**Background**

Teaching, testing and contract laboratories store, carry and pour small liquid samples. They want a clear glass screw-neck bottle, sold bare by the carton. Each laboratory buys its own caps. We are a container-glass company with furnaces, pressing, tube-working, blowing, grinding, printing and annealing lines. Outside firms supply moulds, special glasses, tubing, plastics and packaging.

**Goals**

- Hold an 80 ml sample with at least 10% of that volume left as air below the brim.
- Let a 16 mm filling nozzle enter with room for air to escape.
- Drain completely inside on a washing rack that holds bottles upside down, up to 10° off vertical.
- Stand without tipping on a surface tilted 20°, empty or filled.
- Offer a plain band for a wrap-round label 45 mm high.
- Cost no more than €0.20 ex works, at 2,000,000 a year.

**Constraints**

- Fit a carton cell 52 mm square and 105 mm high. Empty mass 100 g at most.
- Accept standard 28-400 lined caps: thread crest 27.12 to 27.64 mm, neck wall 25.25 mm at most, ridge 1.1 to 1.3 mm high, right hand, 6 threads per inch, at least one full turn, starting about 1.2 mm below the rim. The cap skirt reaches up to 10.2 mm below the rim.
- Bear cap closing torques up to 2.4 N m.
- Bear 800 N straight down on the rim from capping and stacked pallets.
- Contents at 5 to 50 °C. A warm bottle rinsed in cold water sees a sudden drop of 35 °C and must not crack.
- Resist water, ethanol, bleach and dilute acids. Autoclave, vacuum and open-flame use are not required.

**Design reasoning**

**What the bottle really has to bear**

Nothing in this product moves, so the work lies in the vessel and the neck. I start with the loads. At 2.4 N m, with friction of 0.2 at both thread and liner, a cap clamps with roughly 2,400 / (0.2 × 24.4 + 0.7) = 430 N. The same torque runs down the neck into the hand that holds the body. The rim also takes 800 N from capping and stacking; I work to 1,000 N. The cold rinse is more serious, because glass fails in tension and a chilled skin is in tension.

**Which glass, and how to form it**

Borosilicate expands about a third as much as soda-lime glass and would shrug off the rinse. It also costs far more to buy and melt, and €0.20 a bottle leaves no room for it. With soda-lime glass a fully chilled skin sees about 70,000 × 9×10⁻⁶ × 35 / 0.78 = 28 MPa. That is bearable for sound, annealed glass, but not with sharp corners or residual stress on top. So I choose soda-lime and accept that every change of wall must be gentle.

Forming from tube is the other real option. It gives an even wall, but the tube has already been through one hot process, and both ends must be reheated to make neck and base. It also gives a base about as thin as the wall. Blowing from a gob makes the whole bottle from the melt and leaves a thick base naturally. At an assumed 140 a minute, 2,000,000 bottles are ten days' running, which easily carries a set of iron moulds. I blow it.

**Round, and how tall**

A square body of the same inside area would be about 42 mm across and pack tighter than a round one. But its corners stretch furthest in blowing, so they come out thinnest where bottles knock together. A round body blows evenly and takes a wrap-round label in any position.

Using the full 105 mm of height would slim the round body to about 43 mm. The standing ring would shrink to 17 mm radius under a centre of mass near 41 mm, and the bottle would tip at roughly 22°. That is too close to the 20° asked. I settle on a 47 mm body, 92.5 mm high.

The wall is 2.3 mm. Making it 3.3 mm would add 2π × 20.7 × 1 × 53 = 6,900 mm³, or 17 g, in the straight body alone, and take the bottle past 100 g. As drawn it weighs 85 g. The inside holds about 74 ml up to the start of the shoulder and 95 ml to the brim, so an 80 ml sample stands about 62 mm above the bench, well below the neck.

**A shoulder that empties**

Upside down, the flattest part of the shoulder decides whether liquid stays behind. A tight 7 mm shoulder radius with the same neck blend would leave a ledge at 83° to the axis. It would drain only beyond 173° of tilt, and the rack guarantees 170°. With a 15 mm dome running tangentially into a 5.5 mm neck blend, the flattest line is at 62° to the axis and drains from 153°. The inside dome shares its centre with the outside, which keeps the wall even.

The dome also carries the top load. At its flattest line the direct stress is 1,000 / (2π × 14.9 × 2.3 × 0.46) = 10 MPa, in compression. Some bending comes with it and puts part of the skin in tension, so this needs a load test.

The shoulder starts 57.5 mm up and the heel radius ends at 4.5 mm, which leaves 53 mm of straight body for the label.

**The neck between cap and nozzle**

The cap fixes the outside: 27.4 mm over the thread, 25 mm over the neck wall, 4.23 mm pitch. My freedom is the bore. At 22 mm the wall would be 1.5 mm, and two 0.8 mm edge radii would leave no flat for the liner. At 20 mm the wall is 2.5 mm, the flat land is 0.9 mm wide, and a 16 mm nozzle has 2 mm all round for air.

The thread is one round ridge of 1.25 mm radius, standing 1.2 mm proud. It runs 1.8 turns, then fades into the neck over 30° at each end, with 0.4 mm blends at its roots. A round ridge fills with stiff hot glass and releases from a split neck ring, and the faded ends leave no step to start a crack. The cap needs only one turn.

Below the thread I add a bead 28.6 mm across and 3.4 mm high, because the take-out tongs need something to lift the soft bottle by. Its top is 12.5 mm below the rim, so the longest permitted skirt ends 2.3 mm above it and the liner always seats first.

**A base that does not rock**

A blown flat base never comes out truly flat, so I hollow it by 1.2 mm over a 35 mm circle. The floor follows the hollow and keeps the base an even 4.5 mm thick; the heel is just under 5 mm. The inside corner has a 4 mm radius and the outside heel 4.5 mm. Two shallow ripples, 10 and 19 mm across, sit inside the hollow and clear the bench.

Sixty round flutes, 0.2 mm deep, cross the standing ring. The bottle rests on the ribs between them, about 34 mm² in all, so little hot glass touches the cold conveyor. At 1,000 N they carry 29 MPa in compression, which glass takes easily.

The contact ring reaches 19 mm radius. Taking 19 g of base at 3 mm, 43 g of body at 31 mm, 14 g of shoulder at 66 mm and 9 g of neck at 84 mm, the centre of mass is about 36 mm up. The bottle tips at about 28°. Filled, its centre of mass is about 35 mm up and shifts only 0.4 mm as the liquid runs to the low side, so the sample does not make it tip sooner.

**From gob to carton**

A gob drops into the blank mould and is blown down into the neck ring, which forms the finish. It is then counter-blown into a parison, turned over and blown out between two iron mould halves and a bottom plate. The bottom plate forms the flutes. The bottle is annealed, gauged at the neck, inspected for cracks and packed upright. There are no bought parts and nothing to join; the user washes it, fills it and fits a cap.

**Check against the brief**

- Capacity: met. 95 ml to the brim leaves 15 ml of air, 19%. Blown bodies may scatter by 1 to 2%, which this covers.
- Nozzle: met, 20 mm bore.
- Draining: met by shape, from 153° against 170°.
- Standing: met, about 28° against 20°, empty or filled.
- Label: met, 53 mm of straight body for 45 mm.
- Cell and mass: met, 47 × 92.5 mm in 52 × 105 mm, and 85 g against 100 g.
- Cap: met as drawn. The 27.4 mm crest, 25 mm neck wall, 1.2 mm ridge and 1.8 turns from 1.2 mm below the rim lie inside the limits, and the neck gauge must hold them there. Deeper-skirted 28 mm caps would land on the bead.
- Torque: met. Neck shear is 2,400 × 12.5 / 22,640 = 1.3 MPa, and one turn of thread root shears at 430 / (2π × 12.5 × 2.5) = 2.2 MPa. Even tripled for bending and the notch at the root, that is far below the 30 MPa or so that sound annealed glass bears.
- Top load: to be tested, for bending in the shoulder.
- Contents at 5 to 50 °C: met. The glass stays rigid to about 500 °C, and ethanol grows by 80 × 0.0011 × 45 = 4 ml, within the 15 ml of air. The 35 °C drop: to be tested; I estimate the limit near 42 °C.
- Chemicals: met, as soda-lime glass withstands all four listed. Hot strong alkali and hydrofluoric acid attack this glass, and it gives up a little alkali to water in long storage.
- Price: not costed. Soda-lime glass, one forming run, and no grinding or printing serve it. Glass, machine time, moulds and packing must be priced before release.

Some weaknesses remain. The plain rounded rim lets the last drop run onto the thread, and a steep pour gulps. With bleach or acid both are hazards and stay open: the rim needs a crisper pouring edge outside the liner's land, and the laboratories must be asked whether a slow pour suits them. Held at mid-body the bottle is gripped below its centre of mass, so it tips on by itself and the hand must hold it back. Upside down, the hollow base can hold a few tenths of a millilitre of rinse water outside.

design.py (build123d, millimetres) builds the pieces and their assembly, and ends with product, the parts list, where each made piece names the folder of its shop programs. Its other words: order: each copy with the way it comes from, and how far; yearly: how many are made in a year; spec: the ratings, loads, sizes and flows of such a product.

FILE: design.py
from math import sqrt

from build123d import *


# Body of an 80 ml Boston round
HEIGHT = 92.5
BODY_D = 47
WALL = 2.3
SHOULDER_Z = 57.5
SHOULDER_R = 15
NECK_BLEND_R = 5.5

# Heavy base
HEEL_R = 4.5
BASE = 4.5  # even thickness: the floor follows the push-up
FLOOR_R = 4
PUSH_UP_D = 35
PUSH_UP = 1.2  # depth of the hollow under the base
FLOOR_Z = PUSH_UP + BASE
RING_DS = (10, 19)  # concentric ripples of the bottom plate
RING_HEIGHT = 0.3
RING_R = 1  # their crests; the roots blend at one wall
STIPPLES = 60  # round flutes across the standing ring; the bottle stands on the ribs between them
STIPPLE_R = 1.5
STIPPLE_DEPTH = 0.2

# Neck finish for a 28-400 cap (SPI sizes); the thread runs on past the one turn that the standard asks
THREAD_D = 27.4  # T
NECK_D = 25  # E
BORE_D = 20  # I
THREAD_DROP = 1.2  # S, from the sealing land to the thread
PITCH = 25.4 / 6
RIDGE_R = 1.25
ROOT_R = 0.4  # blend from the ridge into the neck
TURNS = 1.8
START_ANGLE = 100
RUNOUT_ANGLE = 30  # both ends of the ridge fade into the neck
RIM_R = 0.8
THREAD_TOP = HEIGHT - THREAD_DROP
THREAD_BOTTOM = THREAD_TOP - TURNS * PITCH - 2 * RIDGE_R
THREAD = {"male": True, "d": THREAD_D, "pitch": PITCH, "from": [0, 0, THREAD_TOP], "to": [0, 0, THREAD_BOTTOM]}

# Transfer bead, clear of the cap's skirt
BEAD_D = 28.6
BEAD_R = 1.7
BEAD_Z = HEIGHT - 14.2
BEAD_BLEND_R = 0.6

# Material and handling: N, N mm, degrees
GLASS = "soda-lime glass"
GRAMS = 85
WEIGHT = round(GRAMS * 9.81 / 1000, 2)
TOP_LOAD = 1000  # capping head and stacked pallets
LIFT = 100
DIP = HEIGHT - FLOOR_Z - 2
POUR_ANGLE = 155  # the shoulder drains fully from 153
CAP_ANGLE = 360  # a 28-400 cap seats in one turn
LINER_SQUEEZE = 0.35  # of a foam liner 1 thick
SEAT_ANGLE = round(360 * LINER_SQUEEZE / PITCH)
CAP_TORQUE = 1800
RUN_TORQUE = 30  # drag of a loose cap, assumed
LOOSE_CAP = [[0, RUN_TORQUE], [CAP_ANGLE - SEAT_ANGLE, RUN_TORQUE]]
SEATED_CAP = [[CAP_ANGLE - SEAT_ANGLE / 2, CAP_TORQUE / 4], [CAP_ANGLE, CAP_TORQUE]]
BODY_GRIP = [BODY_D / 2, 0, SHOULDER_Z / 2]
CAP_GRIP = [THREAD_D / 2, 0, HEIGHT - PITCH]


def shoulder(body_d, neck_d):
    """The dome and its blend into the neck; the inside is concentric with the outside."""
    centre = Vector(BODY_D / 2 - SHOULDER_R, SHOULDER_Z)
    reach = NECK_D / 2 + NECK_BLEND_R - centre.X
    rise = sqrt((SHOULDER_R + NECK_BLEND_R) ** 2 - reach**2)
    turn = centre + Vector(reach, rise).normalized() * (body_d / 2 - centre.X)
    with BuildLine() as line:
        dome = TangentArc((body_d / 2, SHOULDER_Z), turn, tangent=(0, 1))
        TangentArc(turn, (neck_d / 2, SHOULDER_Z + rise), tangent=dome % 1)
    return line.wire()


def outside():
    """Half section of the outer form, without the thread."""
    dome = shoulder(BODY_D, NECK_D)
    with BuildSketch() as section:
        with BuildLine():
            hollow = TangentArc((0, PUSH_UP), (PUSH_UP_D / 2, 0), tangent=(1, 0))
            FilletPolyline(hollow @ 1, (BODY_D / 2, 0), dome @ 0, radius=HEEL_R)
            add(dome)
            FilletPolyline(dome @ 1, (NECK_D / 2, HEIGHT), (0, HEIGHT), radius=RIM_R)
            Line((0, HEIGHT), hollow @ 0)
        make_face()
        with Locations([hollow @ (d / PUSH_UP_D) + (0, RING_R - RING_HEIGHT) for d in RING_DS]):
            Circle(RING_R)
        underside = section.vertices().filter_by(lambda v: v.Y < HEEL_R / 2).sort_by(Axis.X)
        fillet(underside[1:-1], WALL)  # the ripples' roots and the push-up's edge
        with Locations((BEAD_D / 2 - BEAD_R, BEAD_Z)):
            Circle(BEAD_R)
        roots = section.vertices().filter_by_position(Axis.Y, BEAD_Z - BEAD_R, BEAD_Z + BEAD_R)
        fillet(roots.group_by(Axis.X)[0], BEAD_BLEND_R)
    return section.sketch


def room():
    """Half section of the inside, running out through the rounded mouth."""
    inner_d = BODY_D - 2 * WALL
    dome = shoulder(inner_d, BORE_D)
    with BuildSketch() as section:
        with BuildLine():
            floor = TangentArc((0, FLOOR_Z), (inner_d / 2, FLOOR_Z - PUSH_UP * (inner_d / PUSH_UP_D) ** 2), tangent=(1, 0))
            Line(floor @ 1, dome @ 0)
            add(dome)
            bore = Line(dome @ 1, (BORE_D / 2, HEIGHT - RIM_R))
            lip = JernArc(bore @ 1, bore % 1, RIM_R, -90)
            Polyline(lip @ 1, (BORE_D / 2 + RIM_R, HEIGHT + RIM_R), (0, HEIGHT + RIM_R), floor @ 0)
        make_face()
        fillet(section.vertices().sort_by(Axis.Y)[0], FLOOR_R)
    return section.sketch


def make_bottle():
    with BuildPart() as bottle:
        with BuildSketch(Plane.XZ):
            add(outside())
            add(room(), mode=Mode.SUBTRACT)
        revolve(axis=Axis.Z)

        # Round right-hand thread with a run-out at each end and blended roots
        helix = Helix(PITCH, TURNS * PITCH, THREAD_D / 2 - RIDGE_R, mode=Mode.PRIVATE)
        helix = Pos(Z=THREAD_BOTTOM + RIDGE_R) * Rot(Z=START_ANGLE - 360 * TURNS) * helix.edge()
        with BuildLine() as path:
            add(helix)
            for end, way in ((0, -1), (1, 1)):
                tip = (helix @ end).rotate(Axis.Z, way * RUNOUT_ANGLE)
                sink = Vector(tip.X, tip.Y).normalized() * (THREAD_D - NECK_D) / 2
                TangentArc(helix @ end, tip - sink, tangent=(helix % end) * way)
        with BuildSketch(Plane(path.wire() @ 0, z_dir=path.wire() % 0)):
            Circle(RIDGE_R)
        sweep(path=path.wire())
        fillet(bottle.edges(Select.NEW).filter_by(GeomType.BSPLINE), ROOT_R)

        # Stippling, which runs out in the push-up and in the heel
        with Locations((0, 0, STIPPLE_DEPTH - STIPPLE_R)), PolarLocations(BODY_D / 2 - HEEL_R, STIPPLES):
            Cylinder(STIPPLE_R, 2 * HEEL_R, rotation=(0, 90, 0), mode=Mode.SUBTRACT)
    return bottle.part


if __name__ == "__main__":
    assembly = Compound(children=[
        Location((0, 0, 0)) * make_bottle(),  # Bottle-1
    ])

product = {
    "name": "Screw-neck laboratory bottle, 80 ml",
    "yearly": 2000000,
    "pieces": {"Bottle": {"folder": "bottle", "material": GLASS, "finish": "clear", "threads": [THREAD]}},
    "order": [{"put": ["Bottle-1"]}],
    "spec": {
        "size": [BODY_D, BODY_D, HEIGHT],
        "grams": GRAMS,
        "mates": [["Bottle-1", "28-400 neck"]],
        "wetted": ["Bottle-1"],
        "meets": ["water", "ethanol", "bleach"],
        "range_c": [0, 60],
        # The top load really bears all round the rim, not at one point
        "loads": [{"on": "Bottle-1", "newtons": TOP_LOAD, "way": [0, 0, -1], "at": [(NECK_D + BORE_D) / 4, 0, HEIGHT]}],
        "acts": [
            {"act": "lift", "mate": "bench", "from": 0, "to": LIFT, "grip": "Bottle-1", "at": BODY_GRIP, "by": ["weight"],
             "curve": [[0, 0], [1, WEIGHT], [LIFT, WEIGHT]], "source": "worked"},
            {"act": "screw cap open", "mate": "28-400 cap", "from": CAP_ANGLE, "to": 0, "hold": "Bottle-1", "at": CAP_GRIP,
             "by": ["cap liner on the rim", "thread friction"],
             "curve": [[angle, torque / 2] for angle, torque in SEATED_CAP[::-1]] + LOOSE_CAP[::-1], "source": "half of the closing torque"},
            {"act": "fill or draw by pipette", "mate": "serological pipette", "from": 0, "to": DIP, "hold": "Bottle-1", "at": [0, 0, HEIGHT],
             "by": ["nothing: the bore clears the pipette"], "curve": [[0, 0], [DIP, 0]], "source": "worked"},
            {"act": "pour 80 ml", "mate": "beaker", "from": 0, "to": POUR_ANGLE, "grip": "Bottle-1", "at": BODY_GRIP, "by": ["weight of glass and liquid"],
             "curve": [[0, 0], [30, -5.6], [60, -10], [90, -7.5], [120, -5.6], [POUR_ANGLE, -2.7]], "source": "worked"},
            {"act": "screw cap close", "mate": "28-400 cap", "from": 0, "to": CAP_ANGLE, "hold": "Bottle-1", "at": CAP_GRIP,
             "by": ["cap liner on the rim", "thread friction"],
             "curve": LOOSE_CAP + SEATED_CAP, "source": "closing torque of 28 mm caps, 1360 to 2370 N mm"},
            {"act": "set down", "mate": "bench", "from": LIFT, "to": 0, "grip": "Bottle-1", "at": BODY_GRIP, "by": ["weight"],
             "curve": [[LIFT, -WEIGHT], [1, -WEIGHT], [0, 0]], "source": "worked"},
        ],
    },
}
